We want a small foldable camera drone with four rotors, for families buying their first one. It lives in a school bag, flies round the house or in the garden on a still, dry day, holds its own height and shows live pictures on a phone. It's a cheap product, so cost comes first wherever safety allows. Plan on 300,000 a year. We're a plastics moulder with hand assembly benches. Our toolroom is quick with plain open-and-shut moulds, but side slides hold it up, so two in the whole set at most. The benches have screwdrivers and small hand presses, and nobody has time to shim or adjust anything.

Folded, with the blade guards off, it has to fit in 145 x 90 x 55 mm. Keep it under 130 g ready to fly with guards on. I want about eight minutes of hover, and on a half-charged battery full throttle should still lift 1.2 times its weight. It opens and folds by hand, and the arms must stay open in flight. Children will pick it up by one arm, so that mustn't break it. The guards come off by hand and should keep the blades out of a curtain or wall that it brushes.

The camera should tilt by hand from level to at least 40 degrees down. The battery swaps without tools and charges within two hours from any 5 V phone charger, through the micro-USB lead we already pack. People will leave it in cold cars and on hot window sills, so it must refuse to charge below 0 or above 45 °C.

# The design

## What the limits ask of the rotors and the cell

I size at the full 130 g, which weighs 1.28 N. Lifting 1.2 times that at half charge takes 1.53 N, or 0.38 N a rotor. The rotors are 107 mm across and are designed for 0.39 N at 8,400 rpm at half charge, and 0.43 N at 8,800 rpm on a full cell.

Hover is estimated at 14 W, with each motor giving 0.74 of its 1.04 mN·m. That lifts 4 x 0.43 x 0.74 / 1.04 = 1.22 N, or about 125 g. At 3.7 V, 14 W is 3.8 A, so eight minutes uses 0.5 Ah. A 600 mAh cell does that with about a sixth left. Power grows as mass to the power 1.5, so at 130 g it takes 0.54 Ah.

Picking the drone up by one arm hangs 1.28 N on a pod, three times the flight load.

## Folding four arms into 90 mm

Each arm has 66 mm between hinge and rotor, and is 82 mm long over its root and pod.

| Layout | Result at the limits |
|---|---|
| One level, arms end to end | 2 x 82 = 164 mm long; limit 145 |
| One level, a pod beside the other arm | 32 mm hull + 2 x (24 + 10) = 100 mm wide; limit 90 |
| Two levels, front arms over rear | 130 x 82 x 50 mm; chosen |

The rear arms sit 24.5 mm lower. Their hub caps stand 23 mm above the arm's underside, so they pass 1.5 mm under the front arms and 0.2 mm under the frame's deck. The hinge's 0.2 mm of upward play can use up that last gap, so it must be widened. The folded width is set by the rear blades, and the length by the upper shell's front edge and the battery tab.

The price is a fixed order: guards off, blades together, rear arms, legs, front arms. The front legs must fold, because a standing leg would hit the stowed rear arm.

## A motor that lies down

The rotor needs about 3.7 mN·m at full throttle. A 7 x 20 mm coreless motor gives 1.04 mN·m, so direct drive falls short by more than three times. One 4:1 stage gives 1.04 x 4 x 0.88 = 3.7 mN·m, with the motor at 35,200 rpm against 48,000 unloaded.

An upright motor with a spur gear takes at least 20 + 3.5 mm of height, about twice the arm's depth of 12 mm, and the fold has only 5 mm of height to spare. So the motor lies in the arm, and a 12-tooth pinion turns a 48-tooth crown gear.

The tooth force is 1.04 mN·m / 1.8 mm = 0.58 N. That bends a crown tooth with 6 x 0.58 x 0.69 / (0.8 x 0.54²) = 10 MPa, against about 40 MPa at yield for moist nylon; wear is to be tested. The 1.96 mm steel shaft runs in two brass bushes. Pressing the hub down to the shaft's end leaves 0.25 mm of end float, so nothing is shimmed. A pip on the cover, 0.15 mm under the shaft's head, stops the resting rotor from sinking out of mesh.

Eight holes above the motor and four slots below let cooling air through.

## Arms that click open

Rotor reaction pushes every arm toward its folded place, with up to 3.7 mN·m. An acetal finger, 11.5 mm long and tapering from 2 mm at its root to 0.9 mm, drops into a notch in the arm's root. Leaving the notch bends it 0.85 mm in all, which takes an estimated 6 N. On the 22° flank at 6 mm radius that holds 6 / tan 22° x 6 = 89 mN·m before friction. A post stops the open arm.

The neck beside the hinge is solid except for a 3.6 mm channel for the leads and a small core hole. Lifting by the pod stresses it to 1.28 N x 53 mm / 40 mm³ = 1.7 MPa. It would yield at about 30 N.

## Body, battery and camera

A frame with a flat deck carries the flight board and front hinges. The upper shell caps those hinges. The lower shell holds the battery, the camera and the lower seats of the rear hinges. Each arm's pivot is trapped between two mouldings, so there are no hinge pins.

The battery slides in from the tail, over the rear arm roots. Its latch and stops straddle one 1 mm wall with 0.25 mm of play, so a long chain of sizes can't keep it from latching. Full throttle draws about 6.3 A through two 1 mm blades into a 10 A socket.

The charger is inside the battery. It gives 0.5 A and reads a thermistor on the cell. A wall separates it from the cell, and vents lie above it.

The camera turns on 4 mm axles, held by a rubber ring on each.

## Pieces and processes

At 300,000 a year, moulding suits every plastic piece. Side openings run out to the parting line. At the rear of the body and in the battery case, the edges where mould halves shut lean by 3°. Only the cross hole in the leg cover needs a slide.

| Pieces | Material | Process | What it asks of the shape |
|---|---|---|---|
| Frame, shells, arms, covers, button, camera and battery cases | ABS | injection moulding | walls of 0.9 to 1.2 mm, draft |
| Nose, legs, hub caps | black ABS | injection moulding | nose and legs cored |
| Blades, guards | PP | injection moulding | bends in a knock |
| Eyes | smoked PC | injection moulding | open at the back |
| Pinions, detent springs | acetal | injection moulding | flat parting |
| Crown gears, hubs | PA6 | injection moulding | press-fit bores |
| Contact holder | PA6-GF30 | injection moulding | stands soldering heat |
| Rotor shafts | stainless 304 | cold heading, knurling, grinding | one headed end |
| Bushes | brass C360 | turning | made in one chucking |
| Contacts | brass C260, gold plated | stamping | flat, one stroke |
| Foam pads | foam | die cutting | rounded rectangles |
| Boards | FR4 | etched and soldered | parts placed on the bench |

Motors, cell, lens and Wi-Fi modules, lamps, switch, connectors, rubber rings and 36 tapping screws are bought. The screws are all 1.4 mm, in four lengths.

## Leads through the hinges

Each motor's two 0.8 mm leads are pinched between arm and cover, then pass down the hollow pivot, so folding only twists them. Forks in the lower shell grip the rear pairs clear of the battery. Motor plugs have 1.25 mm pitch and lamp plugs 1.0 mm, so they can't be swapped.

## Building and mending it

1. Press the gears and bushes. Build each arm, pressing on the hub before the cover closes.
2. Solder the boards on the bench, away from the ABS, and weld the battery case. Your benches list no tools for either: please say whether to buy them or send the work out.
3. Put the Wi-Fi module, rear arms and camera in the lower shell, then screw the frame on from below.
4. Add flight board, front arms, nose and plugs.
5. Turn the body over onto the upper shell and drive its screws through the belly.
6. Slide in the battery and clip on the guards.

Screws open the body and the arms. The camera and lamps are glued, the battery case is welded, and gears and hubs are pressed on.

## Check against the brief

| Target | Verdict |
|---|---|
| Folded 145 x 90 x 55 mm | Met: about 130 x 82 x 50 mm |
| Under 130 g | To be tested: 104 g design mass; a piece-by-piece estimate is nearer 118 g, and longer guards add to it, so weigh the first samples |
| About eight minutes | To be tested: 7.8 min at 14 W, which lifts about 125 g, and 7.8 x (125 / 130)^1.5 = 7.4 min at 130 g; if it is short, the mass must fall or the cell grow |
| Lift of 1.2 at half charge | Not shown: 4 x 0.39 / 1.28 = 1.22 at 130 g, only 2% over on an estimated thrust; thrust to be tested, and if it is short, blades or mass must change |
| Arms stay open in flight | Met by calculation: 89 against 3.7 mN·m; wear to be tested |
| Picked up by one arm | Neck met at 1.7 MPa; hinges to be tested |
| Folding, guards and battery by hand | Guards and battery met by estimate: 6 N a side and 4 N. Folding takes 89 / 66 = 1.3 N at the pod before friction, but can't be passed until the gap under the deck is widened |
| Guards for a brush | Missed ahead and behind: the blades reach about 14 mm past the guards at the front and 32 mm at the rear. To be tested at the sides: tips clear by 3 mm |
| Camera 40° down | Met: 45° |
| Holds its height | To be tested: barometer under foam |
| Live pictures on a phone | To be tested: bought camera and Wi-Fi module |
| Charged within two hours | To be tested: 0.6 / 0.5 = 1.2 h plus the slow finish; longer if the charger's heat calls for less current |
| No charging outside 0 to 45 °C | To be tested: the charger reads a thermistor on the cell |
| Micro-USB, 5 V | Met |
| At most two slides | Met: one |
| No shimming or adjusting | Met: shoulders and stops set the drive |
| Cheap | Not costed: parts, moulds and bench time must be priced before tools are ordered |

These weak spots remain:

- The guard rails are slim. About 2 N on the bar is estimated to close the gap, so they fend off a brush at the side and not a crash. A wall ahead or behind meets the blades first. The guards must run on round the rotors until they stand clear of the blades there too, and their stiffness has to be worked out afresh. That may take more than one guard mould, and adds mass, of which 130 − 118 = 12 g is left.
- The charger sheds (5 − 3.7) x 0.5 = 0.65 W at 3.7 V, and more when the cell is low, inside a small plastic case, whose temperature must be measured. The charging current must then be set so that the case stays safe to touch even with a low cell, and the charge still ends within two hours.
- The drive has no seals, so sand will get in.
- There is no stop button. Firmware cuts the motors, and pulling the battery is the only isolation. If the firmware hung, somebody would have to reach between turning blades for it. So a watchdog chip on the flight board must reset the processor within 0.2 s of the flight loop's last pulse, and a resistor at each motor's switch must then hold that switch off. The motors must stay off until the power button is pressed again. Neither part is in the model yet. Hang the firmware on purpose on the first boards to try this.

The model that follows still has the short guards, the tight deck gap, a charger fixed at 0.5 A and no watchdog. All hold up its release: please order no guard mould before the guards are redrawn, no body mould before the gap is settled, no battery mould before the flight time is tested, and sell no drone before the charging current is settled and the watchdog works.

design.py (build123d, millimetres) builds the pieces and their assembly, and ends with product, the parts list, where each made piece names the folder of its shop programs. Its other words: bodies: what moves as one, the first standing still; joins: how the copies of a body hold; joints: a tree, each at 0 in the pose drawn; after: joints that move first; holds_by: the pair that keeps a setting, or hand, or load; stops: copies that meet at the end of a range; couples: gears, screws, belts and cables; followers: pushed along until they touch; cables: drawn only; order: each copy with the way it comes from, and how far; show: about six seconds of the product at work; comes_out: pulls right out; bends: pressed aside as the other moves; limbs: a latch, tab or flap that bends as part of its piece; yearly: how many are made in a year; spec: the ratings, loads, sizes and flows of such a product; drives: what moves each axis; tools: tool points with their payload; balances: it walks, flies, swims or balances. Part 1 of 3:

FILE: design.py
"""Folding camera quadcopter. The nose points to -y; left and right are as seen from in front of it."""
import math
from functools import cache

from build123d import *


def tan(degrees):
    return math.tan(math.radians(degrees))


# ---- Mouldings and screws
WALL = 1.0
DRAFT = 1.0
LEAD_IN = 0.3
RIB_DRAFT = 0.7
SHUT_OFF = 3  # lean of the edges along which a mould's halves shut on each other
INSIDE_R = 0.5  # in the corners between walls, and at the roots of ribs and bosses
GATE_ROOM = 0.5  # left for the stub of a gate
STOUT = 1.2  # wall of covers, rims and small shells
SCREW_D, HEAD_D, HEAD_H = 1.4, 2.7, 1.16  # pan-head tapping screws
PILOT, CLEAR, COUNTERBORE = 1.1, 1.6, 3.2
BOSS_D, TOWER_D, GLUE_GAP, LIP_PLAY = 3.4, 5.2, 0.1, 0.15

# ---- Rotor pattern: x and y of the right rotor, height of the arm's underside, sweep of the arm
FRONT = (73.5, -61, 27, -31)
REAR = (82, 67, 2.5, 11)
FRONT_FOLD, REAR_FOLD = 119.5, 96.7

# ---- Arm. Origin on the rotor axis at the underside; x points outward, y to the side that folds against the body
ARM_HALF, ARM_H, ARM_DRAFT, ARM_SLOPE = 5.0, 12, 2, 7
PIVOT = (-66, 4.5)
ROOT_R, FLARE_R, HEEL_X = 6.2, 15, -64.5
ROOT_LOW, ROOT_TOP = 4, 10
STEP_X, STEP_R = (-48.8, -52.7), 2  # the underside rises to the root
ARM_EDGE, RIM_NOTCH_X, RIM_NOTCH = 0.4, -28.5, (3, 0.6)
RAMP_X, RAMP_RUN, RAMP_SKEW = -51.9, 2.8, 32  # the top falls to the root along a slanted line
FACET_X, FACET = -33, 1.3  # the inner top edge is bevelled toward the root
VENT_D, VENT_X, VENT_PITCH, VENT_ROWS = 2.6, -10.8, 4, 4.2
TRUNNION_D, TRUNNION_BORE, TRUNNION_END, WIRE_SLOT, WIRE_ANGLE = 6.4, 2.8, 2.2, 1.8, -25
STUB_D, STUB_H, PIVOT_PLAY, SEAT_WALL = 4.4, 2, 0.2, 1.8
NECK_WALL, NECK_CHANNEL, NECK_BEND, NECK_CORE = 1.6, 3.6, -55, (-62.8, 7.2)
POD_R, POD_SHOULDER, POD_DRAFT = 9.9, 11.6, 2.7
RING_R, RING_TOP, DISH_R, DISH_Z = 8.6, 14.3, 6.7, 13.5
POD_BLEND, RING_NOTCHES, RING_NOTCH = 0.7, 3, (2, 2.8)
EAR_Y, EAR_R, EAR_TOP, EAR_RIB_D = 9.5, 1.9, 6.6, 1.6
LUG_X, LUG_R, LUG_HALF, LUG_Z = 2.5, 9.2, 5, (1.2, 6.4)
TUBE_D, TUBE_LOW = 5.2, 7.2
COVER_Z, COVER_END, COVER_SCREW_X, COVER_PLAY = 1.2, -57, -36, 0.1
COVER_TOP, COVER_SHIFT = COVER_Z + STOUT, 0.5  # on the slope its inner face lies this much further out
COVER_KNEE = STEP_X[0] + (STEP_X[1] - STEP_X[0]) * COVER_Z / ROOT_LOW
OUTLET_X, OUTLET = (*[VENT_X - k * VENT_PITCH for k in (1, 3, 4)], -31), (1.4, 4.6)  # slots in the cover, by which the cooling air leaves
SADDLE_X = (VENT_X - VENT_PITCH / 2, VENT_X - 3.5 * VENT_PITCH)
RELIEF_X, RELIEF_Z, LEAD_D = -44, 6.4, 0.8  # where arm and cover pinch the leads

# ---- Hinge fittings, placed in the arm's coordinates
SEAT_Z = -0.3  # floor under the hinge
DETENT_ANGLE, DETENT_DEPTH, DETENT_PRELOAD, DETENT_TIP = 202, 0.55, 0.3, 0.4
DETENT_FLANKS = (22, 50)
DETENT_R, DETENT_REACH, DETENT_TAIL, DETENT_EYE, DETENT_Z = 7.2, 13.6, 9, 4.2, (5.1, 9.7)
DETENT_T, DETENT_TAIL_X, DETENT_HOLE = (2.0, 0.9), (-0.8, 1.6), 1.5
DETENT_SEAT = ROOT_R - sum(DETENT_Z) / 2 * tan(ARM_DRAFT) - DETENT_DEPTH
STOP_AT, STOP_FACE = (HEEL_X - TOWER_D / 2, -4.4), (HEEL_X + 0.1, -3.6)  # the post that stops the open arm, and its flat

# ---- Drive: the motor lies in the arm under the vents and turns a crown gear
MOTOR_D, MOTOR_L, MOTOR_SHAFT, MOTOR_E, MOTOR_NOSE, MOTOR_RPM = 7, 20, 1, 5, 2.5, 48000  # 7 x 20 coreless motor
MOTOR_X, MOTOR_Z = -9.3, 6.9
MOTOR_PAD, BAROMETER_PAD, PAD_CORNER = (5, 5, 1.5), (6, 6, 2), 0.8  # foam; the motor squeezes its pad by a third
CRADLE_W, CRADLE_TOP = 6.6, 4.6
MODULE, PINION_TEETH, CROWN_TEETH, SHIFT, PRESSURE, DEDENDUM = 0.3, 12, 48, 0.3, 20, 1.4
PINION_L, PINION_GAP, PINION_BORE, BACKLASH = 3.5, 1.1, 0.97, 0.04
CROWN_FLANKS = ((6.9, 0.54, 0.24), (7.7, 0.84, 0.18))  # radius, tooth width at root and tip
SHAFT_D, SHAFT_HEAD, SHAFT_SEAT_D, SHAFT_TOP, KNURL_GRIP = 1.96, (3, 0.6), 1.8, 17.1, 0.09
BUSH_BORE, BUSH_D, BUSH_L, BUSH_FLANGE, BUSH_CHAMFER, BUSH_GRIP = 2, 3.2, 2.2, (4.3, 0.4), 0.15, 0.05
END_FLOAT = 0.25  # left when the hub is pressed home on the shaft's end, with the head on an anvil; the nylon hubs swell into it
PIP_D, PIP_GAP = 1.6, 0.15  # under the shaft's head; it carries the resting rotor, so that the crown gear never sinks out of mesh
OIL_FILM = 0.02  # between the crown gear and the lower bush
CROWN_WEB, CROWN_HUB_D, CROWN_HUB = 0.9, 4, (3.4, TUBE_LOW - BUSH_FLANGE[1] - OIL_FILM)
RATIO = CROWN_TEETH / PINION_TEETH
VOLTS, MOTOR_AMPS = 3.7, (1.1, 1.5)  # in hover, and at full throttle
MOTOR_RATED, MOTOR_PEAK, GEAR_YIELD = 0.00074, 0.00104, 0.88  # N m at those currents
THRUST, ROTOR_RPM = 0.43, 8800  # newtons from each rotor, and its speed, at full throttle on a full cell; 0.39 N and 8400 rpm at half charge

# ---- Propeller; heights are the arm's
HUB_L, HUB_W, HUB_TOP, BLADE_PIVOT = 19.6, 7.8, 23, 6
HUB_LOW, HUB_FOOT_D, HUB_POST_D = DISH_Z + BUSH_FLANGE[1] + END_FLOAT, 4.6, 4.7
HUB_PLATE, HUB_GAP, HUB_JOINT, HUB_SCREW_Z = (17.9, 19.1), 2.4, 20.6, 21.6
HUB_PIN_D, BLADE_PLAY = 2.6, 0.2
BLADE_Z = HUB_PLATE[1] + HUB_GAP / 2
BLADE_EYE_R, PAD_END, PAD_R, BLADE_L, TIP_RAKE, TIP_R = 6.9 / 2, 9.2, 2.1, 46.8, 11, 1.4
PAD_RIM, PAD_DISH = 0.8, 0.3
AEROFOIL = [(0, 0.2), (0.03, 0.56), (0.12, 0.92), (0.33, 1.1), (0.65, 1.05), (0.87, 0.8), (1, 0.3)]  # share of the chord from the nose, and the thickness there
BLADE_STEP = 4
BLADE_ROWS = [  # station, leading edge y and z, trailing edge y and z, camber
    (1, 3.0, 0.1, -3.0, -0.1, 0.0), (5, 4.3, 0.5, -5.2, -0.7, 0.2), (9, 5.5, 1.4, -7.0, -2.2, 0.6), (13, 6.1, 1.7, -6.8, -2.5, 0.8),
    (25, 5.4, 1.3, -5.6, -1.6, 0.7), (49, 3.7, 0.6, -3.5, -0.5, 0.3)]
BLADE_SWING = 103.5  # until it meets the hub's post

# ---- Guard and leg, in the arm's coordinates
CLIP_R, CLIP_H, LOBE_R, LOBE_BLEND = 11.5, 5.2, 4.1, 2.5
CLIP_GRIP, BEAD, BEAD_R, BEAD_RAMP = 0.3, 0.55, 1.4, 55  # the clip sits sprung on the ears, and opens further over two beads, at 6 N a side
RAIL_W, RAIL_Y, RAIL_TIP_Y, RAIL_Z, RAIL_BEND, RAIL_RISE = 2.3, 11.7, 10.4, (0.3, 3.5), 37, 1.2
RAIL_TOP = [(44, 7.3), (51.2, 13.2), (55.6, 19.6), (56.2, 23.6)]  # 3 clear of the blades' tips
RAIL_UNDER = [(45.4, 4.4), (53.4, 11), (58.3, 18.6), (59.3, 23.6)]
BAR_HALF, BAR_TOP, BAR_T = 7.2, 26.5, 2.4
RAIL_KNEE, RAIL_LEAN = RAIL_TOP[-1][1], BAR_TOP * tan(RIB_DRAFT)
LEG_R, LEG_W, LEG_BEVEL = 3.6, 6.4, (1.2, 2.6)
LEG_AXIS, LEG_HEEL, LEG_FOLD = (-4, -2.7), 6.5, 98.5  # the sole bears 14 degrees outboard of the pivot, so that weight holds the heel on the cover
LEG_BACK, LEG_FRONT = [(4.8, -15), (3.1, -FRONT[2])], [(-4.6, -FRONT[2]), (-3.2, -15)]
SOLE_RISE, SOLE_LAND = 2.4, 2  # the sole is bevelled at its outer front corner
LEG_EYE_W, LEG_NECK, CHEEK_T, CHEEK_R = 5.6, LEG_AXIS[1] - 3.4, (1.4, 3.1), 2.4

# ---- Body
DECK_Z = FRONT[2] + SEAT_Z  # top of the frame's deck, on which the upper shell stands
UNDER_Z = DECK_Z - WALL
BELLY_Z = REAR[2] + SEAT_Z - WALL
SHELL_PLAN = [(14.5, -63.2), (23.6, -51), (26, -17.2), (19.2, -10.3), (19.2, 10), (17.7, 33.8), (10.4, 39.2), (8.8, 54.3)]
SHELL_DRAFT, SHELL_EDGE, ROOF_T = 1.5, 0.6, 1.1
ROOF = [(-66, 37.6, 12.6), (-48, 40.8, 14.8), (-30, 42.6, 14.6), (-10, 43, 14), (15, 42.6, 12.8), (38, 41, 11.4), (57, 38.2, 11)]  # y, crown, crease
ROOF_CAMBER, ROOF_FALL = 0.6, 14
SEAM, SEAM_Y, SEAM_W, SEAM_DEPTH = [(13.9, -28.1), (19.8, -3)], 38.6, 0.5, 0.2
ARROW_Y, ARROW_PITCH, ARROW_W, ARROW_L, ARROW_H = -1.2, 3.6, 2.9, 2.2, 0.5
POCKET_Y = (-38.2, -8.6)
BUTTON_Y, BUTTON_D, BUTTON_TOP, BUTTON_FLANGE, BUTTON_PLAY = -17.1, 9.1, 42.9, (11.2, 39.8, 40.8), 0.3
BUTTON_FLOAT = 0.5  # over its flange, so that the shell never holds the switch down
SHELL_SCREWS, TOWER_TOP = [(7, -35.2), (11.4, 30)], 34
BRACE_Y, BRACE_DEPTH = (-29.6, BUTTON_Y), 5.5  # ribs across the deck, between the front hinges
STRINGER_Y, STRINGER_END, STRINGER_H = -10, (6, 47), (2.4, 3.5)  # ribs along the deck, under the board and behind it
STRINGER_LOW = 1.2  # between the board's bosses, clear of the parts and the sockets' tails on its underside
CHIN, CHIN_SIDE, CHIN_BOW, CHIN_TOP, CHIN_BEVEL = (14.3, -59.6), (17.2, -53.4), 0.8, 29.5, 0.9
CHIN_LIP, CHIN_LIP_Z = 0.4, 28.3
NOSE_TOP, NOSE_BACK, NOSE_FACE, NOSE_CORNER = 36.3, -51.2, -58.6, 1.8
NOSE_WALL, NOSE_TAB, NOSE_PINCH = 1.1, 18, 0.02
EYE_X, EYE_Y, EYE_D, EYE_OUT, EYE_L, EYE_DOME = 19.0, -57.8, 5, 22.4, 4.8, 0.9
LAMP_D = 3
EYE_SLEEVE = (7.4, 3.8)  # diameter and length of the socket in which an eye is glued
EYE_Z = (CHIN_TOP + NOSE_TOP) / 2
HIP_Y = 36  # where the rear hinge housings begin
HIP_RIM = [(19.5, 0), (23.5, 45), (23.6, 57.6), (18.4, 61.3), (14, 61.4)]
HIP_ROWS = [  # height, and the outline of the housings there
    (DECK_Z, [(19.2, 0), (19.3, 44), (19.4, 48), (17.6, 51.8), (14, 54.6)]),
    (18.5, [(19.4, 0), (19.6, 45), (19.9, 55.9), (18.2, 59), (14, 59.6)]),
    (14.5, HIP_RIM),
    (REAR[2] + ROOT_TOP + PIVOT_PLAY, HIP_RIM)]
HIP_BLENDS = (6, 3.5, 2, 2)  # of the rear corners, in each row
TUNNEL_END, TUNNEL_WEB = 55.3, (1.2, 1.6)  # just behind the deck, where the battery's tunnel opens
JAW_ROOT = (15.2, 36.4)
JAW_PLAN = [(20.2, 37.4), (23.7, 43), (23.7, 55.5), (17.6, 61.4)]
JAW_TOP = REAR[2] + ROOT_LOW - PIVOT_PLAY
HULL_HALF, HULL_NOSE, HULL_CORNER, BILGE = 15.9, -50.5, 3, 2.2
BOW = [(HULL_NOSE, 18.6), (-37, BELLY_Z)]
HULL_END = [(HIP_Y - 0.1 + (DECK_Z - z) * tan(SHUT_OFF), z) for z in (UNDER_Z, JAW_TOP)]  # where its side walls meet the hinge housings
HULL_SCREW, HULL_JOINT, JAW_JOINT = (12.5, -37.4), 20, 8
FOOT_AT, FOOT = (16, 44), (3, 6)
KEEL_Y = (-5, 56.5)  # the rib on which the battery slides
GUIDE_Y, GUIDE_D, GUIDE_TOP, GUIDE_PLAY = (2, 28), 4, 17, 0.15  # round ribs that centre the battery before it meets the contacts
LEAD_CLIPS, LEAD_CLIP = [(4.5, 24, 4.2), (8.4, -4.6, 8.4)], (4.6, 2)  # forks that grip the rear motors' leads
GRILLE_Y, GRILLE_PITCH, GRILLE_SLOT = (-25, -15), 3.2, (1.4, 7)

# ---- Camera; its pieces have their origin on the tilt axis, lens level toward -y
CAMERA_AT, CAMERA_TILT, CAMERA_DOWN, CAMERA_SILL = (-46.5, 19.6), 25, 45, 12.4
CAMERA_W, CAMERA_H, CAMERA_FRONT, CAMERA_BACK, CAMERA_CHAMFER = 17, 11.6, 7, 3.8, 2.4
BARREL, LENS_RING, LENS_HOLE = (11, 1.0), (7.6, 2.3), 4.2
AXLE_D, AXLE_END, CHEEK_X, AXLE_PLAY = 4, 11.3, (8.8, 11.2), 0.2
O_RING, O_RING_X, O_RING_GROOVE = (2.5, 1), 9.55, (2.6, 1.2)  # a friction ring on each axle, squeezed by a fifth
SENSOR, SENSOR_L, SENSOR_RIB, LENS_D, LENS_L = 8, 4.4, 3, 5.6, 3.0

# ---- Battery
PACK_HALF, PACK_Z, PACK_Y, PACK_RAKE, PACK_WALL = 14.3, (14.5, 25.5), (-9.2, 61), 6, 0.9
PACK_FLOOR, PACK_PLAY, PACK_BEVEL, PACK_KEY = 1.2, 0.2, 2.1, 1.1  # keys in the bay meet all but the bevelled edges
PACK_JOINT = PACK_Z[0] + PACK_FLOOR
CELL, CELL_Y = (25, 41.5, 8), 25.2  # 802540 pouch cell with its protection board
LATCH_W, LATCH_T, LATCH_ROOT, LATCH_END, LATCH_BARB, LATCH_SLOT, LATCH_ROOM = 11, 1.6, 46.4, 67, 0.8, 1.1, 3.8  # it lets go at about 4 N
TAIL_WALL_Y = JAW_PLAN[-1][1] - WALL / 2 - 0.1
LATCH_GAP, PACK_STOP, GRIP_RIDGE = 0.25, (4, 1.2), (1.2, 0.6)  # the tail wall lies between the barb and the pack's two stops
CHARGER, CHARGER_AT, CHARGER_Z, PEG_D = (26.2, 10.4, 0.8), (0.2, -2.8), 16.4, 1.5
CHARGER_Y, CHARGER_HOLES = CHARGER_AT[1], [(6.2, s * 3.2) for s in (1, -1)]
CHARGER_CHIP, PARTITION_Y, PARTITION_GAP, PARTITION_TOP = (-9.2, 0.4), 3.4, 12, 22  # a wall keeps the charger's heat from the cell
CHARGE_LAMP, LAMP_WINDOW_D = (6.1, 0.6), 2.5  # its place on the charging board, and the hole in the case by which it is seen
USB_NOTCH = (8.4, 3.2)  # for a micro-USB B socket
CONTACT_X, CONTACT_T, CONTACT_Y, CONTACT_W, CONTACT_Z, CONTACT_TIP = 2.5, 1.0, -11.9, 2.2, (18.2, 21.2), -3.4
HOLDER, HOLDER_TONGUE, HOLDER_PLAY, CONTACT_GRIP = (8.6, 4), (11, 1.2), 0.1, 0.06
RECEPTACLE, RECEPTACLE_FLARE = (9.6, 6.6, 5), (0.6, 1.2)

# ---- Boards
BOARD_Z, BOARD_T = 29.5, 1.0
BOARD_PLAN = [(10, -28), (10, -5.6), (14.5, -5.6), (14.5, 26)]
BOARD_HOLES = [(s * 12, y) for s in (-1, 1) for y in (-3, 23)]
BOARD_TOP = BOARD_Z + BOARD_T
BAROMETER_H, PAD_SEAT = 1, DECK_Z + 0.4  # the sensor dents its pad by three tenths of its thickness
MOTOR_SOCKETS = {"front": (12.4, 3.2), "rear": (12.4, 16.6)}
LAMP_SOCKET, VIDEO_SOCKET, BAROMETER = (6.7, -24.8), (0, -25), (6.4, -4)
PICOBLADE, JST_SH = (1.25, 3.2, 5.4), (1, 2.9, 6.3)  # pitch, width and mated height of the plugs; the lamps have the finer series, which fits no motor's socket
SOCKET_H, PLUG_GRIP = 4.2, 0.04
SWITCH_W, SWITCH_H, SWITCH_BODY, SWITCH_KEY, SWITCH_TRAVEL = 6, 4.3, 3.5, 3.5, 0.25  # 6 x 6 tactile switch
VIDEO, VIDEO_Y, VIDEO_Z, VIDEO_HOLES = (22, 26, 0.8), -20, 5.6, [(-8.5, -10.5), (8.5, 10.5)]
ANTENNA_PAD, CELL_PADS, THERMISTOR_PAD = (0, 24.2), [(-2.5, 0.6), (2.5, 0.6)], (-5, 1)
LEAD_HOLE, LEAD_HOLE_SIZE, VIDEO_HOLE = (11.1, -13.6), (4.8, 5.6), (0, -33)  # the plugs pass with 0.7 to spare all round


def polar(r, degrees, centre=(0, 0)):
    return centre[0] + r * math.cos(math.radians(degrees)), centre[1] + r * math.sin(math.radians(degrees))


def both_sides(*points):
    return [(s * x, y) for x, y in points for s in (1, -1)]


def level(z):
    return Plane.XY.offset(z)


def outline(half, z=0.0, inset=0.0, blend=0.0):
    """A face at height z, symmetric about x = 0, from its right half; blend rounds its six rear corners."""
    with BuildSketch(level(z)) as face:
        Polygon(*half, *[(-x, y) for x, y in reversed(half)], align=None)
        if blend:
            fillet(face.vertices().sort_by(Axis.Y)[-6:], blend)
        if inset:
            offset(amount=-inset, kind=Kind.INTERSECTION)
    return face.sketch


def pins(places, d, z0, z1, draft=DRAFT):
    """Round bosses or core pins, d across at z1 and growing toward their root at z0."""
    root = d / 2 + abs(z1 - z0) * tan(draft)
    with BuildPart() as pin:
        with Locations(*[(x, y, (z0 + z1) / 2) for x, y in places]):
            if draft:
                Cone(*((root, d / 2) if z1 > z0 else (d / 2, root)), abs(z1 - z0))
            else:
                Cylinder(d / 2, abs(z1 - z0))
    return pin.part


def bores(places, d, mouth, floor):
    """Straight seats with a lead-in at the mouth."""
    with BuildPart() as bore:
        add(pins(places, d, mouth, floor, draft=0))
        add(pins(places, d, mouth, mouth + math.copysign(LEAD_IN, floor - mouth), draft=45))
    return bore.part


def pilots(places, mouth, floor):
    """Cored holes for tapping screws, of the pilot's size at half depth."""
    return pins(places, PILOT - abs(floor - mouth) * tan(DRAFT), mouth, floor)


def ribs(places, size, z0, z1, draft=RIB_DRAFT):
    """Oblong ribs or cores, of that size at z1 and growing toward their root at z0."""
    grow = 2 * abs(z1 - z0) * tan(draft)
    with BuildPart() as rib:
        with BuildSketch(level(z0)):
            with Locations(*places):
                Rectangle(size[0] + grow, size[1] + grow)
        extrude(amount=z1 - z0, taper=draft)
    return rib.part


def rooted(shape, z):
    """Ribs or bosses that stand on a wall at height z, with a fillet round their roots."""
    way = math.copysign(1, shape.center().Z - z)
    with BuildPart() as standing:
        with BuildSketch(level(z)):
            Rectangle(200, 200)
        extrude(amount=-way * WALL)
        add(shape)
        wall = standing.faces().filter_by(Plane.XY).filter_by_position(Axis.Z, z - 0.01, z + 0.01).sort_by(SortBy.AREA)[-1]
        fillet([edge for wire in wall.inner_wires() for edge in wire.edges()], INSIDE_R)
        split(bisect_by=level(z), keep=Keep.TOP if way > 0 else Keep.BOTTOM)
    return standing.part


def across(profile, half=40.0, plane=Plane.XZ):
    """A side profile drawn out to both sides of its plane."""
    with BuildPart() as prism:
        with BuildSketch(plane):
            Polygon(*profile, align=None)
        extrude(amount=half, both=True)
    return prism.part


def both_hands(shape):
    with BuildPart() as pair:
        add(shape)
        mirror(about=Plane.YZ)
    return pair.part


def other_hand(shape):
    with BuildPart() as twin:
        mirror(shape, about=Plane.XZ)
    return twin.part


def arm_place(row, side):
    x, y, z, sweep = row
    return Pos(side * x, y, z) * Rot(0, 0, sweep if side > 0 else 180 - sweep)


FRONT_RIGHT, REAR_LEFT = arm_place(FRONT, 1), arm_place(REAR, -1)  # these two arms are of hand A


def plan_point(place, x, y):
    at = (place * Pos(x, y, 0)).position
    return abs(at.X), at.Y


FRONT_PIVOT, REAR_PIVOT = plan_point(FRONT_RIGHT, *PIVOT), plan_point(REAR_LEFT, *PIVOT)
FRONT_STOP, REAR_STOP = plan_point(FRONT_RIGHT, *STOP_AT), plan_point(REAR_LEFT, *STOP_AT)
DETENT_PLACE = Pos(*PIVOT) * Rot(0, 0, DETENT_ANGLE) * Pos(DETENT_R, -DETENT_REACH, sum(DETENT_Z) / 2)
TOWARD_STOP = Pos(*PIVOT) * Rot(0, 0, math.degrees(math.atan2(STOP_AT[1] - PIVOT[1], STOP_AT[0] - PIVOT[0])))
EARS = [(0, EAR_Y), (0, -EAR_Y)]
BEADS = [(0, s * (EAR_Y + EAR_R + BEAD - BEAD_R)) for s in (1, -1)]
COVER_SCREWS = [*EARS, (COVER_SCREW_X, 0)]
COVER_R = POD_R - WALL - COVER_TOP * tan(POD_DRAFT) - COVER_PLAY


# ======== Arms

def arm_plan(inset):
    reach = ROOT_R + FLARE_R
    flare = (PIVOT[0] + math.sqrt(reach**2 - (ARM_HALF + FLARE_R - PIVOT[1]) ** 2), ARM_HALF + FLARE_R)
    meet = math.degrees(math.atan2(flare[1] - PIVOT[1], flare[0] - PIVOT[0]))
    r, half, heel = ROOT_R - inset, ARM_HALF - inset, HEEL_X + inset
    notch = (heel, PIVOT[1] - math.sqrt(r**2 - (heel - PIVOT[0]) ** 2))
    with BuildLine() as line:
        Polyline((flare[0], half), (0, half), (0, -half), (heel, -half), notch)
        ThreePointArc(notch, polar(r, 180, PIVOT), polar(r, meet, PIVOT))
        RadiusArc(polar(r, meet, PIVOT), (flare[0], half), -(FLARE_R + inset))
    return Face(line.wire())


@cache
def arm_form(inset):
    """The beam, root and pod as one solid; with an inset, the room inside them."""
    tall, lean = ARM_H + 2, tan(ARM_DRAFT)
    top = ARM_H - inset
    foot = RAMP_X - 10 * tan(RAMP_SKEW) + inset / 2
    with BuildPart() as form:
        loft([arm_plan(inset), Pos(0, 0, tall) * arm_plan(inset + tall * lean)], ruled=True)
        split(bisect_by=Plane((0, 0, top), z_dir=(0, -tan(ARM_SLOPE), 1)), keep=Keep.BOTTOM)
        if not inset:
            fillet(form.faces().sort_by(Axis.Z)[-1].edges().sort_by(SortBy.LENGTH)[-2:], ARM_EDGE)
        with BuildSketch(Plane.XZ.offset(10)):
            Polygon((foot, ROOT_TOP - inset), (foot + 2 * RAMP_RUN, ROOT_TOP - inset + 5), (-110, ROOT_TOP + 5), (-110, ROOT_TOP - inset), align=None)
        extrude(amount=30, dir=(tan(RAMP_SKEW), 1, 0), mode=Mode.SUBTRACT)
        with BuildSketch(Plane.XZ) as pod:
            shoulder = POD_R - POD_SHOULDER * tan(POD_DRAFT)
            if inset:
                Polygon((0, 0), (POD_R - inset, 0), (shoulder - inset, POD_SHOULDER - inset / 2), (RING_R - inset, DISH_Z - inset), (0, DISH_Z - inset), align=None)
            else:
                Polygon((0, 0), (POD_R, 0), (shoulder, POD_SHOULDER), (RING_R + 0.1, POD_SHOULDER + 0.8), (RING_R, RING_TOP),
                        (DISH_R + 0.1, RING_TOP), (DISH_R, DISH_Z), (0, DISH_Z), align=None)
                fillet([v for v in pod.vertices() if v.X > DISH_R + 1 and v.Y > 0], POD_BLEND)
        revolve(axis=Axis.Z)
    return form.part


def under_arm():
    """All that lies below the arm's rim, which steps up at the root."""
    with BuildPart() as under:
        with BuildSketch(Plane.XZ) as side:
            Polygon((20, -20), (20, 0), (STEP_X[0], 0), (STEP_X[1], ROOT_LOW), (-90, ROOT_LOW), (-90, -20), align=None)
            fillet(side.vertices().group_by(Axis.Y)[-1].sort_by(Axis.X)[-1], STEP_R)
        extrude(amount=40, both=True)
        add(ribs([(RIM_NOTCH_X, -ARM_HALF)], (RIM_NOTCH[0], 3 * WALL), 0, RIM_NOTCH[1], draft=10))
    return under.part


def neck_room():
    """The channel that takes the leads from the beam to the hollow pivot."""
    half, wide, end = NECK_CHANNEL / 2, ARM_HALF - WALL, PIVOT[0] + TRUNNION_D / 2
    with BuildPart() as room:
        with BuildSketch():
            Polygon((RELIEF_X + WALL, wide), (STEP_X[0], half), (NECK_BEND, half), (end, PIVOT[1] - 0.3), (end, -half), (STEP_X[0], -half), (RELIEF_X + WALL, -wide), align=None)
        extrude(amount=ARM_H, taper=RIB_DRAFT)
        add(arm_form(NECK_WALL), mode=Mode.INTERSECT)
    return room.part


def ear_tabs(z0, z1, grow=0.0):
    with BuildPart() as tabs:
        with BuildSketch(level(z0)):
            SlotCenterToCenter(2 * EAR_Y, 2 * (EAR_R + grow), rotation=90)
        extrude(amount=z1 - z0)
    return tabs.part


def motor_room():
    """The can's seat, open downward."""
    with BuildPart() as room:
        with BuildSketch(Plane.YZ.offset(MOTOR_X)):
            with Locations((0, MOTOR_Z)):
                Circle(MOTOR_D / 2)
            Polygon((-MOTOR_D / 2 - 0.08, 0), (MOTOR_D / 2 + 0.08, 0), (MOTOR_D / 2, MOTOR_Z), (-MOTOR_D / 2, MOTOR_Z), align=None)
        extrude(amount=-MOTOR_L - 0.1)
    return room.part


@cache
def make_arm_a():
    ceiling = ARM_H + 1
    gear_room = pins([(0, 0)], 2 * CROWN_FLANKS[1][0] + 0.5, 0, DISH_Z)
    with BuildPart() as fittings:
        # Motor saddles, the bulkhead in front of the motor and the stop behind it
        add(ribs([(x, 0) for x in SADDLE_X], (WALL, 2 * ARM_HALF), ceiling, MOTOR_Z - 2))
        add(ribs([(MOTOR_X + WALL / 2 + 0.1, 0)], (WALL, 2 * ARM_HALF), ceiling, COVER_TOP + 0.1))
        add(ribs([(MOTOR_X - MOTOR_L - WALL / 2 - 0.15, 0)], (WALL, 2 * ARM_HALF), ceiling, MOTOR_Z + 2))
        add(motor_room(), mode=Mode.SUBTRACT)
        with BuildSketch(Plane.YZ.offset(MOTOR_X - 1)):
            with Locations((0, MOTOR_Z)):
                Circle(2.5)
            Polygon((-2.6, 0), (2.6, 0), (2.5, MOTOR_Z), (-2.5, MOTOR_Z), align=None)
        extrude(amount=3, mode=Mode.SUBTRACT)
        # Bearing tube, the cover's bosses and the rib that pinches the leads
        add(ribs([(RELIEF_X, 0)], (WALL, 2 * ARM_HALF), ceiling, RELIEF_Z + LEAD_D / 2))
        add(pins([(0, 0)], TUBE_D, DISH_Z, TUBE_LOW))
        add(pins(COVER_SCREWS[2:], BOSS_D, ceiling, COVER_TOP))
        add(pins(EARS, 2 * EAR_R, DISH_Z, COVER_TOP) - gear_room)
        # The neck is solid beside its channel, from the pivot on; ribs run from the pivot to the wall behind the detent's notches
        cover_room = under_arm() + ribs([(STEP_X[0] + 5, 0)], (10, 30), 0, COVER_TOP + COVER_PLAY)
        add(ribs([((RELIEF_X + HEEL_X) / 2, 2)], (RELIEF_X - HEEL_X, 20), ceiling, 0) - neck_room() - cover_room)
        for angle, wide in ((DETENT_ANGLE, 1.8), (DETENT_ANGLE - (FRONT_FOLD + REAR_FOLD) / 2, 3.6)):
            add(Pos(*PIVOT) * Rot(0, 0, angle) * ribs([(TRUNNION_D / 2 + 1.2, 0)], (4, wide), ceiling, ROOT_LOW))
        add(pins([NECK_CORE], 1.4, ROOT_LOW, ROOT_TOP - NECK_WALL), mode=Mode.SUBTRACT)
        add(arm_form(WALL / 2), mode=Mode.INTERSECT)
    with BuildPart() as trunnion:
        add(pins([PIVOT], TRUNNION_D, ROOT_TOP - WALL / 2, TRUNNION_END, draft=RIB_DRAFT))
        chamfer(trunnion.edges().group_by(Axis.Z)[0], LEAD_IN)
    with BuildPart() as stub:
        add(pins([PIVOT], STUB_D, ROOT_TOP, ROOT_TOP + STUB_H, draft=0))
        chamfer(stub.edges().group_by(Axis.Z)[-1], LEAD_IN)
    with BuildPart() as ears:
        add(pins(EARS, 2 * EAR_R, COVER_TOP, CLIP_H, draft=0))
        add(pins(EARS, 2 * (EAR_R - (EAR_TOP - CLIP_H) * tan(3)), CLIP_H, EAR_TOP, draft=3))
        fillet(ears.edges().group_by(Axis.Z)[-1], 0.7)
        add(pins(EARS, EAR_RIB_D, EAR_TOP - 0.2, POD_SHOULDER - 0.4))
        fillet(ears.edges().group_by(Axis.Z)[-1], 0.6)
        add(arm_form(WALL / 2), mode=Mode.SUBTRACT)
    with BuildPart() as lug:
        add(pins([(LUG_X, 0)], 2 * (LUG_R - 0.1), *LUG_Z))
        add(ribs([(12, 0)], (12, 2 * LUG_HALF), *LUG_Z), mode=Mode.INTERSECT)
        add(pins([(0, 0)], 2 * POD_R - 1.4, 0, ARM_H, draft=0), mode=Mode.SUBTRACT)
    with BuildPart() as arm:
        add(arm_form(0))
        # Bevel along the inner top edge
        edge = (ARM_HALF - ARM_H * tan(ARM_DRAFT), ARM_H + ARM_HALF * tan(ARM_SLOPE))
        with BuildPart(mode=Mode.SUBTRACT):
            for x, deep in ((FACET_X, -0.1), (STEP_X[0] - 0.5, FACET)):
                with BuildSketch(Plane.YZ.offset(x)):
                    Polygon((edge[0] - deep - 1, edge[1] + 1), (edge[0] + 1, edge[1] - deep - 1), (edge[0] + 1, edge[1] + 1), align=None)
            loft(ruled=True)
        add(arm_form(WALL), mode=Mode.SUBTRACT)
        add(under_arm(), mode=Mode.SUBTRACT)
        add(ear_tabs(0, COVER_TOP, COVER_PLAY), mode=Mode.SUBTRACT)
        add([fittings.part, trunnion.part, stub.part, ears.part, lug.part])
        # The pivot is hollow and slotted for the leads
        add(pins([PIVOT], TRUNNION_BORE, TRUNNION_END, ROOT_TOP - NECK_WALL), mode=Mode.SUBTRACT)
        add(Pos(*PIVOT) * Rot(0, 0, WIRE_ANGLE) * ribs([(TRUNNION_D / 2, 0)], (TRUNNION_D - 1, WIRE_SLOT), TRUNNION_END, ROOT_TOP - NECK_WALL), mode=Mode.SUBTRACT)
        # Notches in the pod's ring
        with BuildSketch(level(DISH_Z)):
            with PolarLocations(DISH_R, RING_NOTCHES):
                Rectangle(*RING_NOTCH)
        extrude(amount=RING_TOP - DISH_Z, taper=-10, mode=Mode.SUBTRACT)
        # Cooling holes over the motor
        with BuildSketch(level(ARM_H - 2 * WALL)):
            with Locations((VENT_X - 1.5 * VENT_PITCH, 0)):
                with GridLocations(VENT_PITCH, VENT_ROWS, 4, 2):
                    Circle(VENT_D / 2)
            Circle(POD_R - 0.4, mode=Mode.SUBTRACT)
        extrude(amount=3, mode=Mode.SUBTRACT)
        # Bush seats and screw pilots
        for mouth, floor in ((TUBE_LOW, TUBE_LOW + BUSH_L + 0.2), (DISH_Z, DISH_Z - BUSH_L - 0.2)):
            add(bores([(0, 0)], BUSH_D - BUSH_GRIP, mouth, floor), mode=Mode.SUBTRACT)
        add(pins([(0, 0)], BUSH_BORE + 0.5, TUBE_LOW, DISH_Z, draft=0), mode=Mode.SUBTRACT)
        add(pilots(EARS, COVER_TOP, EAR_TOP - 0.8), mode=Mode.SUBTRACT)
        add(pilots(COVER_SCREWS[2:], COVER_TOP, COVER_TOP + 5), mode=Mode.SUBTRACT)
        # Detent notches for the open arm and for either folded place. The first ends on a ledge, by which the detent's nose keeps the arm on its pivot
        for fold, flanks, foot in ((0, DETENT_FLANKS, DETENT_Z[0] - PIVOT_PLAY), *[(fold, DETENT_FLANKS[1:] * 2, ROOT_LOW) for fold in (REAR_FOLD, FRONT_FOLD)]):
            seat = ROOT_R - foot * tan(ARM_DRAFT) - DETENT_DEPTH
            with BuildSketch(Location((*PIVOT, foot), (0, 0, DETENT_ANGLE - fold))):
                Polygon(*[(seat + out, side * (DETENT_TIP / 2 + out * tan(flank))) for side, flank in zip((-1, 1), flanks) for out in (1, -0.1)[::side]], align=None)
            extrude(amount=ROOT_TOP, dir=(*polar(-tan(ARM_DRAFT), DETENT_ANGLE - fold), 1), mode=Mode.SUBTRACT)
    return arm.part


def make_arm_b():
    return other_hand(make_arm_a())


@cache
def make_arm_cover():
    """Closes the arm from below, cradles the motor, carries the guard's beads and pinches the leads."""
    top = COVER_TOP
    half = ARM_HALF - WALL - top * tan(ARM_DRAFT) - COVER_PLAY
    rise = ROOT_LOW - COVER_Z
    with BuildPart() as cover:
        add(across([(0, COVER_Z), (0, top), (COVER_KNEE + COVER_SHIFT, top), (STEP_X[1] + COVER_SHIFT, top + rise), (COVER_END, top + rise), (COVER_END, ROOT_LOW),
                    (STEP_X[1], ROOT_LOW), (COVER_KNEE, COVER_Z)], NECK_CHANNEL / 2 - 2 * COVER_PLAY))
        with BuildSketch(level(COVER_Z)):
            Rectangle(-STEP_X[0] - 2 * COVER_PLAY, 2 * (half - 0.1), align=(Align.MAX, Align.CENTER))
        extrude(amount=STOUT)
        add(pins([(0, 0)], 2 * COVER_R, COVER_Z, top, draft=0))
        add(ear_tabs(COVER_Z, top))
        add(pins(BEADS, 2 * BEAD_R, COVER_Z, top, draft=0))
        add(ribs([(RELIEF_X + 0.2, 0)], (STOUT, 5.6), top, RELIEF_Z - LEAD_D / 2))
        add(ribs([(x, 0) for x in SADDLE_X], (WALL, CRADLE_W), top, CRADLE_TOP))
        with BuildSketch(Plane.YZ.offset(MOTOR_X)):
            with Locations((0, MOTOR_Z)):
                Circle(MOTOR_D / 2)
        extrude(amount=-MOTOR_L, mode=Mode.SUBTRACT)
        add(pins([(0, 0)], PIP_D, top, CROWN_HUB[0] - SHAFT_HEAD[1] - PIP_GAP, draft=30))
        with BuildSketch(level(COVER_Z)):
            with Locations(*[(x, 0) for x in OUTLET_X]):
                SlotOverall(OUTLET[1], OUTLET[0], rotation=90)
        extrude(amount=STOUT, mode=Mode.SUBTRACT)
        add(pins(COVER_SCREWS, CLEAR, COVER_Z, top, draft=0), mode=Mode.SUBTRACT)
    return cover.part


def pad_of(size):
    with BuildPart() as pad:
        with BuildSketch():
            RectangleRounded(*size[:2], PAD_CORNER)
        extrude(amount=size[2])
    return pad.part


def make_motor_pad():
    """Foam tape that keeps the motor from turning between its saddles and cradles."""
    return pad_of(MOTOR_PAD)


def make_barometer_pad():
    """Covers the sensor under the flight board, against draught and light."""
    return pad_of(BAROMETER_PAD)


def leg_screw_hole(d, y0, y1):
    with BuildPart() as hole:
        with BuildSketch(Plane.XZ.offset(-y0)):
            with Locations(LEG_AXIS):
                Circle(d / 2)
        extrude(amount=y0 - y1)
    return hole.part


def make_leg_cover():
    """The front arms' cover, with two cheeks that a screw draws against the leg."""
    x, z = LEG_AXIS
    with BuildPart() as cover:
        for y, thick in ((LEG_EYE_W / 2 + CHEEK_T[0], CHEEK_T[0]), (-LEG_EYE_W / 2, CHEEK_T[1])):
            with BuildSketch(Plane.XZ.offset(-y)):
                with Locations(LEG_AXIS):
                    Circle(CHEEK_R)
                Polygon((x - CHEEK_R, z), (x + CHEEK_R, z), (x + CHEEK_R + 0.4, COVER_Z), (x - CHEEK_R - 0.4, COVER_Z), align=None)
            extrude(amount=thick)
        add(pins([(0, 0)], 2 * COVER_R - 0.2, COVER_Z, 2 * z - 1, draft=0), mode=Mode.INTERSECT)
        add(make_arm_cover())
        add(leg_screw_hole(CLEAR, 0, LEG_W), mode=Mode.SUBTRACT)
        add(leg_screw_hole(PILOT, -LEG_W, 0), mode=Mode.SUBTRACT)
    return cover.part


def leg_flat(side):
    """The room for a cheek beside the leg's eye."""
    return across([(side * LEG_EYE_W / 2, 10), (side * LEG_EYE_W / 2, LEG_NECK), (side * LEG_W, LEG_NECK - 1), (side * LEG_W, 10)], 20, Plane.YZ)


@cache
def make_right_leg():
    """Drawn standing, past centre, with its heel against the cover."""
    x, z = LEG_AXIS
    (knee, toe), (ball, shin), face = LEG_BACK, LEG_FRONT, -LEG_W / 2
    with BuildSketch(Plane.XZ.offset(face)) as side:
        Polygon((x + LEG_HEEL, COVER_Z), (x, COVER_Z), (x, z), (x - LEG_R, z), shin, ball, toe, knee, align=None)
        with Locations(LEG_AXIS):
            Circle(LEG_R)
        fillet(side.vertices().sort_by(Axis.Y)[:2], 1.0)
    with BuildSketch(Plane.XZ.offset(face)) as pocket:  # cored from behind
        Polygon((x + LEG_HEEL, COVER_Z), (x + CHEEK_R - STOUT, COVER_Z), (x + CHEEK_R - STOUT, z - 1.4), (x - LEG_R + 0.6, z - 1.4),
                (shin[0] + LEG_BEVEL[0] / 2, shin[1]), (ball[0] + LEG_BEVEL[0] / 2, ball[1]), (toe[0], toe[1] + SOLE_RISE), knee, align=None)
        offset(amount=-STOUT, kind=Kind.INTERSECTION)
    with BuildPart() as leg:
        extrude(side.sketch, amount=LEG_W, taper=RIB_DRAFT)
        # Bevels at the sole's outer corner and along the shin
        corner = Vector(ball[0] + LEG_BEVEL[0], face, ball[1])
        sole = (Vector(toe[0], face, toe[1] + SOLE_RISE) - corner).cross(Vector(toe[0], -face - SOLE_LAND, toe[1]) - corner)
        split(bisect_by=Plane(corner, z_dir=sole))
        with BuildPart(mode=Mode.SUBTRACT):
            for (u, v), share in ((ball, 1), (shin, 1), ((x - LEG_R, z), -0.1)):
                with BuildSketch(level(v - 0.1)):
                    Polygon((u + share * LEG_BEVEL[0], face), (u - 2 * LEG_BEVEL[0], face + (2 + share) * LEG_BEVEL[1]), (u - 2 * LEG_BEVEL[0], face), align=None)
            loft(ruled=True)
        extrude(pocket.sketch, amount=(LEG_W + LEG_EYE_W) / 2 - STOUT, taper=DRAFT, mode=Mode.SUBTRACT)
        add([leg_flat(1), leg_flat(-1), leg_screw_hole(CLEAR, -LEG_W, LEG_W)], mode=Mode.SUBTRACT)
    return leg.part


def make_left_leg():
    return other_hand(make_right_leg())


def make_detent():
    """A spring finger whose nose clicks into the notches of the arm's root. It bears on its screw and, with its tail, on a post."""
    nose, half = DETENT_R - DETENT_SEAT + DETENT_PRELOAD, (DETENT_Z[1] - DETENT_Z[0]) / 2
    back = DETENT_T[0] - DETENT_EYE / 2
    face = back - DETENT_T[1]
    near, far = [DETENT_REACH + side * (DETENT_TIP / 2 + (nose + face) * tan(flank)) for side, flank in zip((-1, 1), DETENT_FLANKS)]
    with BuildPart() as detent:
        with BuildSketch() as plan:
            Polygon((DETENT_TAIL_X[0], -DETENT_TAIL), (DETENT_TAIL_X[1], -DETENT_TAIL), (DETENT_TAIL_X[1], -DETENT_EYE / 2), (DETENT_EYE / 2, -DETENT_EYE / 4), (DETENT_EYE / 2, DETENT_EYE / 2),
                    (back, DETENT_EYE / 2), (back, far), (face, far), (-nose, DETENT_REACH + DETENT_TIP / 2), (-nose, DETENT_REACH - DETENT_TIP / 2), (face, near),
                    (-DETENT_EYE / 2, DETENT_EYE / 2), (-DETENT_EYE / 2, -DETENT_EYE / 4), (DETENT_TAIL_X[0], -DETENT_EYE / 2), align=None)
            fillet([v for v in plan.vertices() if abs(v.Y - DETENT_EYE / 2) < 0.01 and v.X > -1], 0.7)
            # Arm and post both press it toward +x, so the hole's -x wall lies against the screw
            with Locations(((DETENT_HOLE - SCREW_D) / 2 - 0.01, 0)):
                Circle(DETENT_HOLE / 2, mode=Mode.SUBTRACT)
        extrude(amount=half, both=True)
        for s in (1, -1):
            add(Pos(0, DETENT_REACH) * across([(-nose, s * (half - 2 * LEAD_IN)), (LEAD_IN - nose, s * half), (-nose, s * half)], 2), mode=Mode.SUBTRACT)
    return detent.part


def stop_post(root, end, free_standing=False):
    """A post with a flat for the open arm's heel, between two heights in the arm's coordinates."""
    with BuildPart() as post:
        for shape in (pins([STOP_AT], TOWER_D - 0.2, root, end, draft=RIB_DRAFT), ribs([(STOP_FACE[0] - 0.5, STOP_FACE[1])], (1, 2.8), root, end, draft=0.5)):
            add(rooted(shape, root) if free_standing else shape)
    return post.part


@cache
def hinge_seat():
    """The socket for an arm's hollow pivot, open on one side for the leads, and the boss and post of its detent."""
    eye = DETENT_PLACE.position
    with BuildPart() as seat:
        add(rooted(pins([PIVOT], TRUNNION_D + 2 * SEAT_WALL, SEAT_Z, ROOT_LOW - PIVOT_PLAY), SEAT_Z))
        add(TOWARD_STOP * rooted(ribs([(TRUNNION_D / 2 + 2.2, 0)], (3.6, 3.6), SEAT_Z, ROOT_LOW - PIVOT_PLAY), SEAT_Z))  # web to the stop
        add(bores([PIVOT], TRUNNION_D + PIVOT_PLAY, ROOT_LOW - PIVOT_PLAY, TRUNNION_END), mode=Mode.SUBTRACT)
        add(pins([PIVOT], TRUNNION_BORE + 0.6, ROOT_LOW, SEAT_Z), mode=Mode.SUBTRACT)
        add(Pos(*PIVOT) * Rot(0, 0, DETENT_ANGLE) * ribs([(TRUNNION_D / 2, 0)], (TRUNNION_D - 1, WIRE_SLOT), ROOT_LOW, SEAT_Z), mode=Mode.SUBTRACT)
        add(rooted(pins([(eye.X, eye.Y)], BOSS_D + 0.4, SEAT_Z, DETENT_Z[0]), SEAT_Z))
        for wide, top in ((STOUT, DETENT_Z[0] + 1.8), (2 * STOUT, DETENT_Z[0] - 0.2)):
            add(DETENT_PLACE * Pos(0, 0, -eye.Z) * ribs([(wide / 2 - STOUT + DETENT_TAIL_X[0] - 0.02, 1.5 - DETENT_TAIL)], (wide, 3), SEAT_Z, top))
        add(DETENT_PLACE * Pos(0, 0, -eye.Z) * rooted(ribs([(DETENT_TAIL_X[0] - WALL / 2, -DETENT_TAIL / 2 + 0.5)], (WALL, DETENT_TAIL - 3), SEAT_Z, DETENT_Z[0] - 0.4), SEAT_Z))
        add(pilots([(eye.X, eye.Y)], DETENT_Z[0], SEAT_Z + 0.4), mode=Mode.SUBTRACT)
    return seat.part


def rail_edge(row, z):
    """One edge of a guard's rail, seen from the side: a long rise, the upturn and the cross bar."""
    with BuildLine() as edge:
        Line((0, z), (RAIL_BEND, z + RAIL_RISE))
        Spline((RAIL_BEND, z + RAIL_RISE), *row, tangents=[(RAIL_BEND, RAIL_RISE), (0.1, 1)])
        Line(row[-1], (row[-1][0] + 0.1, BAR_TOP))
    return edge.line


def rail_plan(half, tip):
    end = RAIL_UNDER[-1][0] + 1
    return [(-1, -half), (RAIL_BEND, -half), (end, -tip), (end, tip), (RAIL_BEND, half), (-1, half)]

def guard_opening():
    """The room between the rails, under the arched cross bar."""
    with BuildPart() as opening:
        with BuildSketch():
            Polygon(*rail_plan(RAIL_Y - RAIL_W, RAIL_TIP_Y - RAIL_W + RAIL_LEAN), align=None)
        extrude(amount=BAR_TOP, taper=RIB_DRAFT)
        arch = [(12, 0), (12, RAIL_KNEE - 5), (BAR_HALF - 1, BAR_TOP - BAR_T)]
        add(across([*arch, *[(-y, z) for y, z in reversed(arch)]], 70, Plane.YZ), mode=Mode.INTERSECT)
    return opening.part


@cache
def make_guard():
    with BuildPart() as rails:
        with BuildSketch(Plane.XZ):
            with BuildLine():
                add([rail_edge(RAIL_UNDER, RAIL_Z[0]), rail_edge(RAIL_TOP, RAIL_Z[1])])
                Line((0, RAIL_Z[0]), (0, RAIL_Z[1]))
                Line(*[(row[-1][0] + 0.1, BAR_TOP) for row in (RAIL_UNDER, RAIL_TOP)])
            make_face()
        extrude(amount=RAIL_Y + 1, both=True)
        with BuildSketch():
            Polygon(*rail_plan(RAIL_Y, RAIL_TIP_Y - RAIL_LEAN), align=None)
        extrude(amount=BAR_TOP + 1, taper=-RIB_DRAFT, mode=Mode.INTERSECT)
        add(guard_opening(), mode=Mode.SUBTRACT)
        for s in (1, -1):
            add(across([(s * BAR_HALF, BAR_TOP), (s * (2 * RAIL_TIP_Y - BAR_HALF), 2 * RAIL_KNEE - BAR_TOP), (s * 15, BAR_TOP)], 70, Plane.YZ), mode=Mode.SUBTRACT)
    with BuildPart() as guard:
        with BuildSketch() as clip:
            with Locations((LUG_X, 0)):
                Circle(CLIP_R)
            Rectangle(20, 40, align=(Align.MAX, Align.CENTER), mode=Mode.SUBTRACT)
            with Locations(*EARS):
                Circle(LOBE_R)
            fillet([v for v in clip.vertices() if abs(v.Y) > EAR_Y + 1], LOBE_BLEND)
        extrude(amount=CLIP_H)
        add(rails.part)
        # It slides up over the pod until the shelf meets the lug and a ramp in each lobe has snapped over the cover's bead
        add(pins([(0, 0)], 2 * POD_R + 0.2, 0, CLIP_H, draft=0), mode=Mode.SUBTRACT)
        sockets, reliefs = [[(x, y - math.copysign(CLIP_GRIP, y)) for x, y in places] for places in (EARS, BEADS)]
        add(pins(sockets, 2 * EAR_R, CLIP_H, 0, draft=0), mode=Mode.SUBTRACT)
        add(pins(sockets, 2 * EAR_R, CLIP_H, CLIP_H - BEAD - CLIP_GRIP - 0.1, draft=45), mode=Mode.SUBTRACT)
        add(pins(reliefs, 2 * BEAD_R + 0.2, 0, COVER_TOP - 0.05, draft=0), mode=Mode.SUBTRACT)
        add(pins(reliefs, 2 * BEAD_R + 0.2 - 2 * 0.7 * tan(BEAD_RAMP), COVER_TOP - 0.05, COVER_TOP + 0.65, draft=BEAD_RAMP), mode=Mode.SUBTRACT)
        add(pins([(LUG_X, 0)], 2 * LUG_R + 0.04, CLIP_H, LUG_Z[0]), mode=Mode.SUBTRACT)
    return guard.part


# ======== Drive

def make_motor_can():
    with BuildPart() as can:
        with Locations((0, 0, -MOTOR_L / 2)):
            Cylinder(MOTOR_D / 2, MOTOR_L)
        fillet(can.edges().group_by(Axis.Z)[-1], 0.4)
        with Locations((0, 0, 0.2)):
            Cylinder(MOTOR_NOSE / 2, 0.6)
        with Locations((0, 0, -MOTOR_L)):
            Cylinder(MOTOR_D / 2 - 0.5, 0.8, mode=Mode.SUBTRACT)
        with Locations((0, 0, 0.5)):
            Hole(MOTOR_SHAFT / 2 + 0.03, MOTOR_L - 1.5)
        with PolarLocations(0.3 * MOTOR_D, 3, 90):
            Hole(0.35, 0.6)
    return can.part


def make_motor_shaft():
    with BuildPart() as shaft:
        with Locations((0, 0, MOTOR_E)):
            Cylinder(MOTOR_SHAFT / 2, MOTOR_E + MOTOR_L - 3, align=(Align.CENTER, Align.CENTER, Align.MAX))
        chamfer(shaft.edges().group_by(Axis.Z)[-1], 0.1)
    return shaft.part


def make_pinion():
    """Involute teeth with a profile shift; one tooth points along -y."""
    pitch, angle = MODULE * PINION_TEETH / 2, math.radians(PRESSURE)
    base, tip, root = pitch * math.cos(angle), pitch + MODULE * (1 + SHIFT), pitch - MODULE * (DEDENDUM - SHIFT)

    def flank(r, middle, side):
        roll = math.acos(min(1, base / r))
        half = (math.pi / 2 + 2 * SHIFT * math.tan(angle) - BACKLASH / MODULE) / PINION_TEETH + math.tan(angle) - angle - math.tan(roll) + roll
        return polar(r, middle + side * math.degrees(half))

    with BuildPart() as pinion:
        with BuildSketch():
            with BuildLine():
                for k in range(PINION_TEETH):
                    at = 360 * k / PINION_TEETH - 90
                    for side in (-1, 1):
                        Line(flank(root, at, side), flank(base, at, side))
                        ThreePointArc(flank(base, at, side), flank((base + tip) / 2, at, side), flank(tip, at, side))
                    Line(flank(tip, at, -1), flank(tip, at, 1))
                    Line(flank(root, at, 1), flank(root, at + 360 / PINION_TEETH, -1))
            make_face()
            Circle(PINION_BORE / 2, mode=Mode.SUBTRACT)
        extrude(amount=PINION_L)
    return pinion.part


CROWN_PITCH_Z = MOTOR_Z - MODULE * (PINION_TEETH / 2 + SHIFT)
CROWN_ROOT_Z = CROWN_PITCH_Z - DEDENDUM * MODULE


def make_crown_gear():
    """Face gear: its teeth stand on the rim and flatten toward the outside."""
    low, tip = CROWN_ROOT_Z - CROWN_WEB, CROWN_PITCH_Z + 0.9 * MODULE
    with BuildPart() as tooth:
        for r, wide, narrow in CROWN_FLANKS:
            with BuildSketch(Plane.YZ.offset(r)):
                Polygon((-wide / 2, CROWN_ROOT_Z), (wide / 2, CROWN_ROOT_Z), (narrow / 2, tip), (-narrow / 2, tip), align=None)
        loft(ruled=True)
    with BuildPart() as gear:
        add(pins([(0, 0)], 2 * CROWN_FLANKS[1][0] + 0.06, low, CROWN_ROOT_Z, draft=0))
        add(pins([(0, 0)], CROWN_HUB_D, *CROWN_HUB, draft=0))
        with PolarLocations(0, CROWN_TEETH, 180 / CROWN_TEETH):
            add(tooth.part)
        with PolarLocations(4.3, 4):
            Hole(1.2, 10)
        add(bores([(0, 0)], SHAFT_D - KNURL_GRIP, *CROWN_HUB), mode=Mode.SUBTRACT)
    return gear.part


JOURNAL_TOP = DISH_Z + 0.1
SHAFT_PROFILE = [(0, CROWN_HUB[0] - SHAFT_HEAD[1]), (SHAFT_HEAD[0] / 2 - 0.2, CROWN_HUB[0] - SHAFT_HEAD[1]), (SHAFT_HEAD[0] / 2, CROWN_HUB[0] - SHAFT_HEAD[1] + 0.2),
                 (SHAFT_HEAD[0] / 2, CROWN_HUB[0]), (SHAFT_D / 2, CROWN_HUB[0]), (SHAFT_D / 2, JOURNAL_TOP), (SHAFT_SEAT_D / 2, JOURNAL_TOP + 0.15),
                 (SHAFT_SEAT_D / 2, SHAFT_TOP - 0.3), (SHAFT_SEAT_D / 2 - 0.2, SHAFT_TOP), (0, SHAFT_TOP)]


def make_rotor_shaft():
    """Knurled for the gear and the hub; its head passes the lift to the gear, and that to the lower bush."""
    with BuildPart() as shaft:
        with BuildSketch(Plane.XZ):
            Polygon(*SHAFT_PROFILE, align=None)
        revolve(axis=Axis.Z)
    return shaft.part


def make_bush():
    """Knurled where it is pressed in; the flange stands on z = 0."""
    with BuildPart() as bush:
        add(pins([(0, 0)], BUSH_D, 0, -BUSH_L, draft=0))
        chamfer(bush.edges().group_by(Axis.Z)[0], BUSH_CHAMFER)
        add(pins([(0, 0)], BUSH_FLANGE[0], 0, BUSH_FLANGE[1], draft=0))
        Hole(BUSH_BORE / 2, 5)
    return bush.part


BLADE_PINS = [(BLADE_PIVOT, 0), (-BLADE_PIVOT, 0)]


def make_hub():
    with BuildPart() as hub:
        with BuildSketch(level(HUB_PLATE[0])):
            SlotOverall(HUB_L, HUB_W)
        extrude(amount=HUB_PLATE[1] - HUB_PLATE[0])
        add(pins([(0, 0)], HUB_FOOT_D, HUB_PLATE[0], HUB_LOW))
        add(pins([(0, 0)], HUB_POST_D, HUB_PLATE[1], HUB_JOINT, draft=0))
        # Seat for the shaft, whose floor is the stop, pilot for the screw and holes for the cap's pins
        add(bores([(0, 0)], SHAFT_SEAT_D - KNURL_GRIP, HUB_LOW, SHAFT_TOP), mode=Mode.SUBTRACT)
        add(pins([(0, 0)], PILOT, SHAFT_TOP, HUB_JOINT, draft=0), mode=Mode.SUBTRACT)
        add(bores(BLADE_PINS, HUB_PIN_D + BLADE_PLAY, *HUB_PLATE[::-1]), mode=Mode.SUBTRACT)
    return hub.part


def make_hub_cap():
    under = HUB_PLATE[1] + HUB_GAP
    with BuildPart() as cap:
        with BuildSketch(level(under)):
            SlotOverall(HUB_L, HUB_W)
        extrude(amount=HUB_TOP - under)
        fillet(cap.edges().group_by(Axis.Z)[-1], 0.4)
        add(pins([(0, 0)], HUB_POST_D, under, HUB_JOINT, draft=0))
        add(pins(BLADE_PINS, HUB_PIN_D, under, HUB_PLATE[0], draft=0))
        chamfer(cap.edges().group_by(Axis.Z)[0], LEAD_IN)
        add(pins([(0, 0)], COUNTERBORE, HUB_TOP, HUB_SCREW_Z, draft=0), mode=Mode.SUBTRACT)
        add(pins([(0, 0)], CLEAR, HUB_JOINT, HUB_SCREW_Z, draft=0), mode=Mode.SUBTRACT)
    return cap.part


def blade_stations():
    """The blade's rows at even steps."""
    rows = [tuple(p + (q - p) * (x - a[0]) / (b[0] - a[0]) for p, q in zip(a, b)) for a, b in zip(BLADE_ROWS, BLADE_ROWS[1:]) for x in range(a[0], b[0], BLADE_STEP)]
    return [*rows, BLADE_ROWS[-1]]


def camber_point(row, share, lift=0.0):
    x, lead_y, lead_z, trail_y, trail_z, camber = row
    return Vector(x, lead_y + (trail_y - lead_y) * share, lead_z + (trail_z - lead_z) * share + 4 * camber * share * (1 - share) + lift)


def blade_section(row):
    """An aerofoil with a round nose and a thin trailing edge."""
    top, under = [[camber_point(row, share, side * thick / 2) for share, thick in AEROFOIL] for side in (1, -1)]
    steps = [math.sqrt(share + 0.005) for share, _ in AEROFOIL]
    return Face(Wire([Edge.make_spline(top, parameters=steps), Edge.make_line(top[-1], under[-1]), Edge.make_spline(under, parameters=steps), Edge.make_line(under[0], top[0])]))
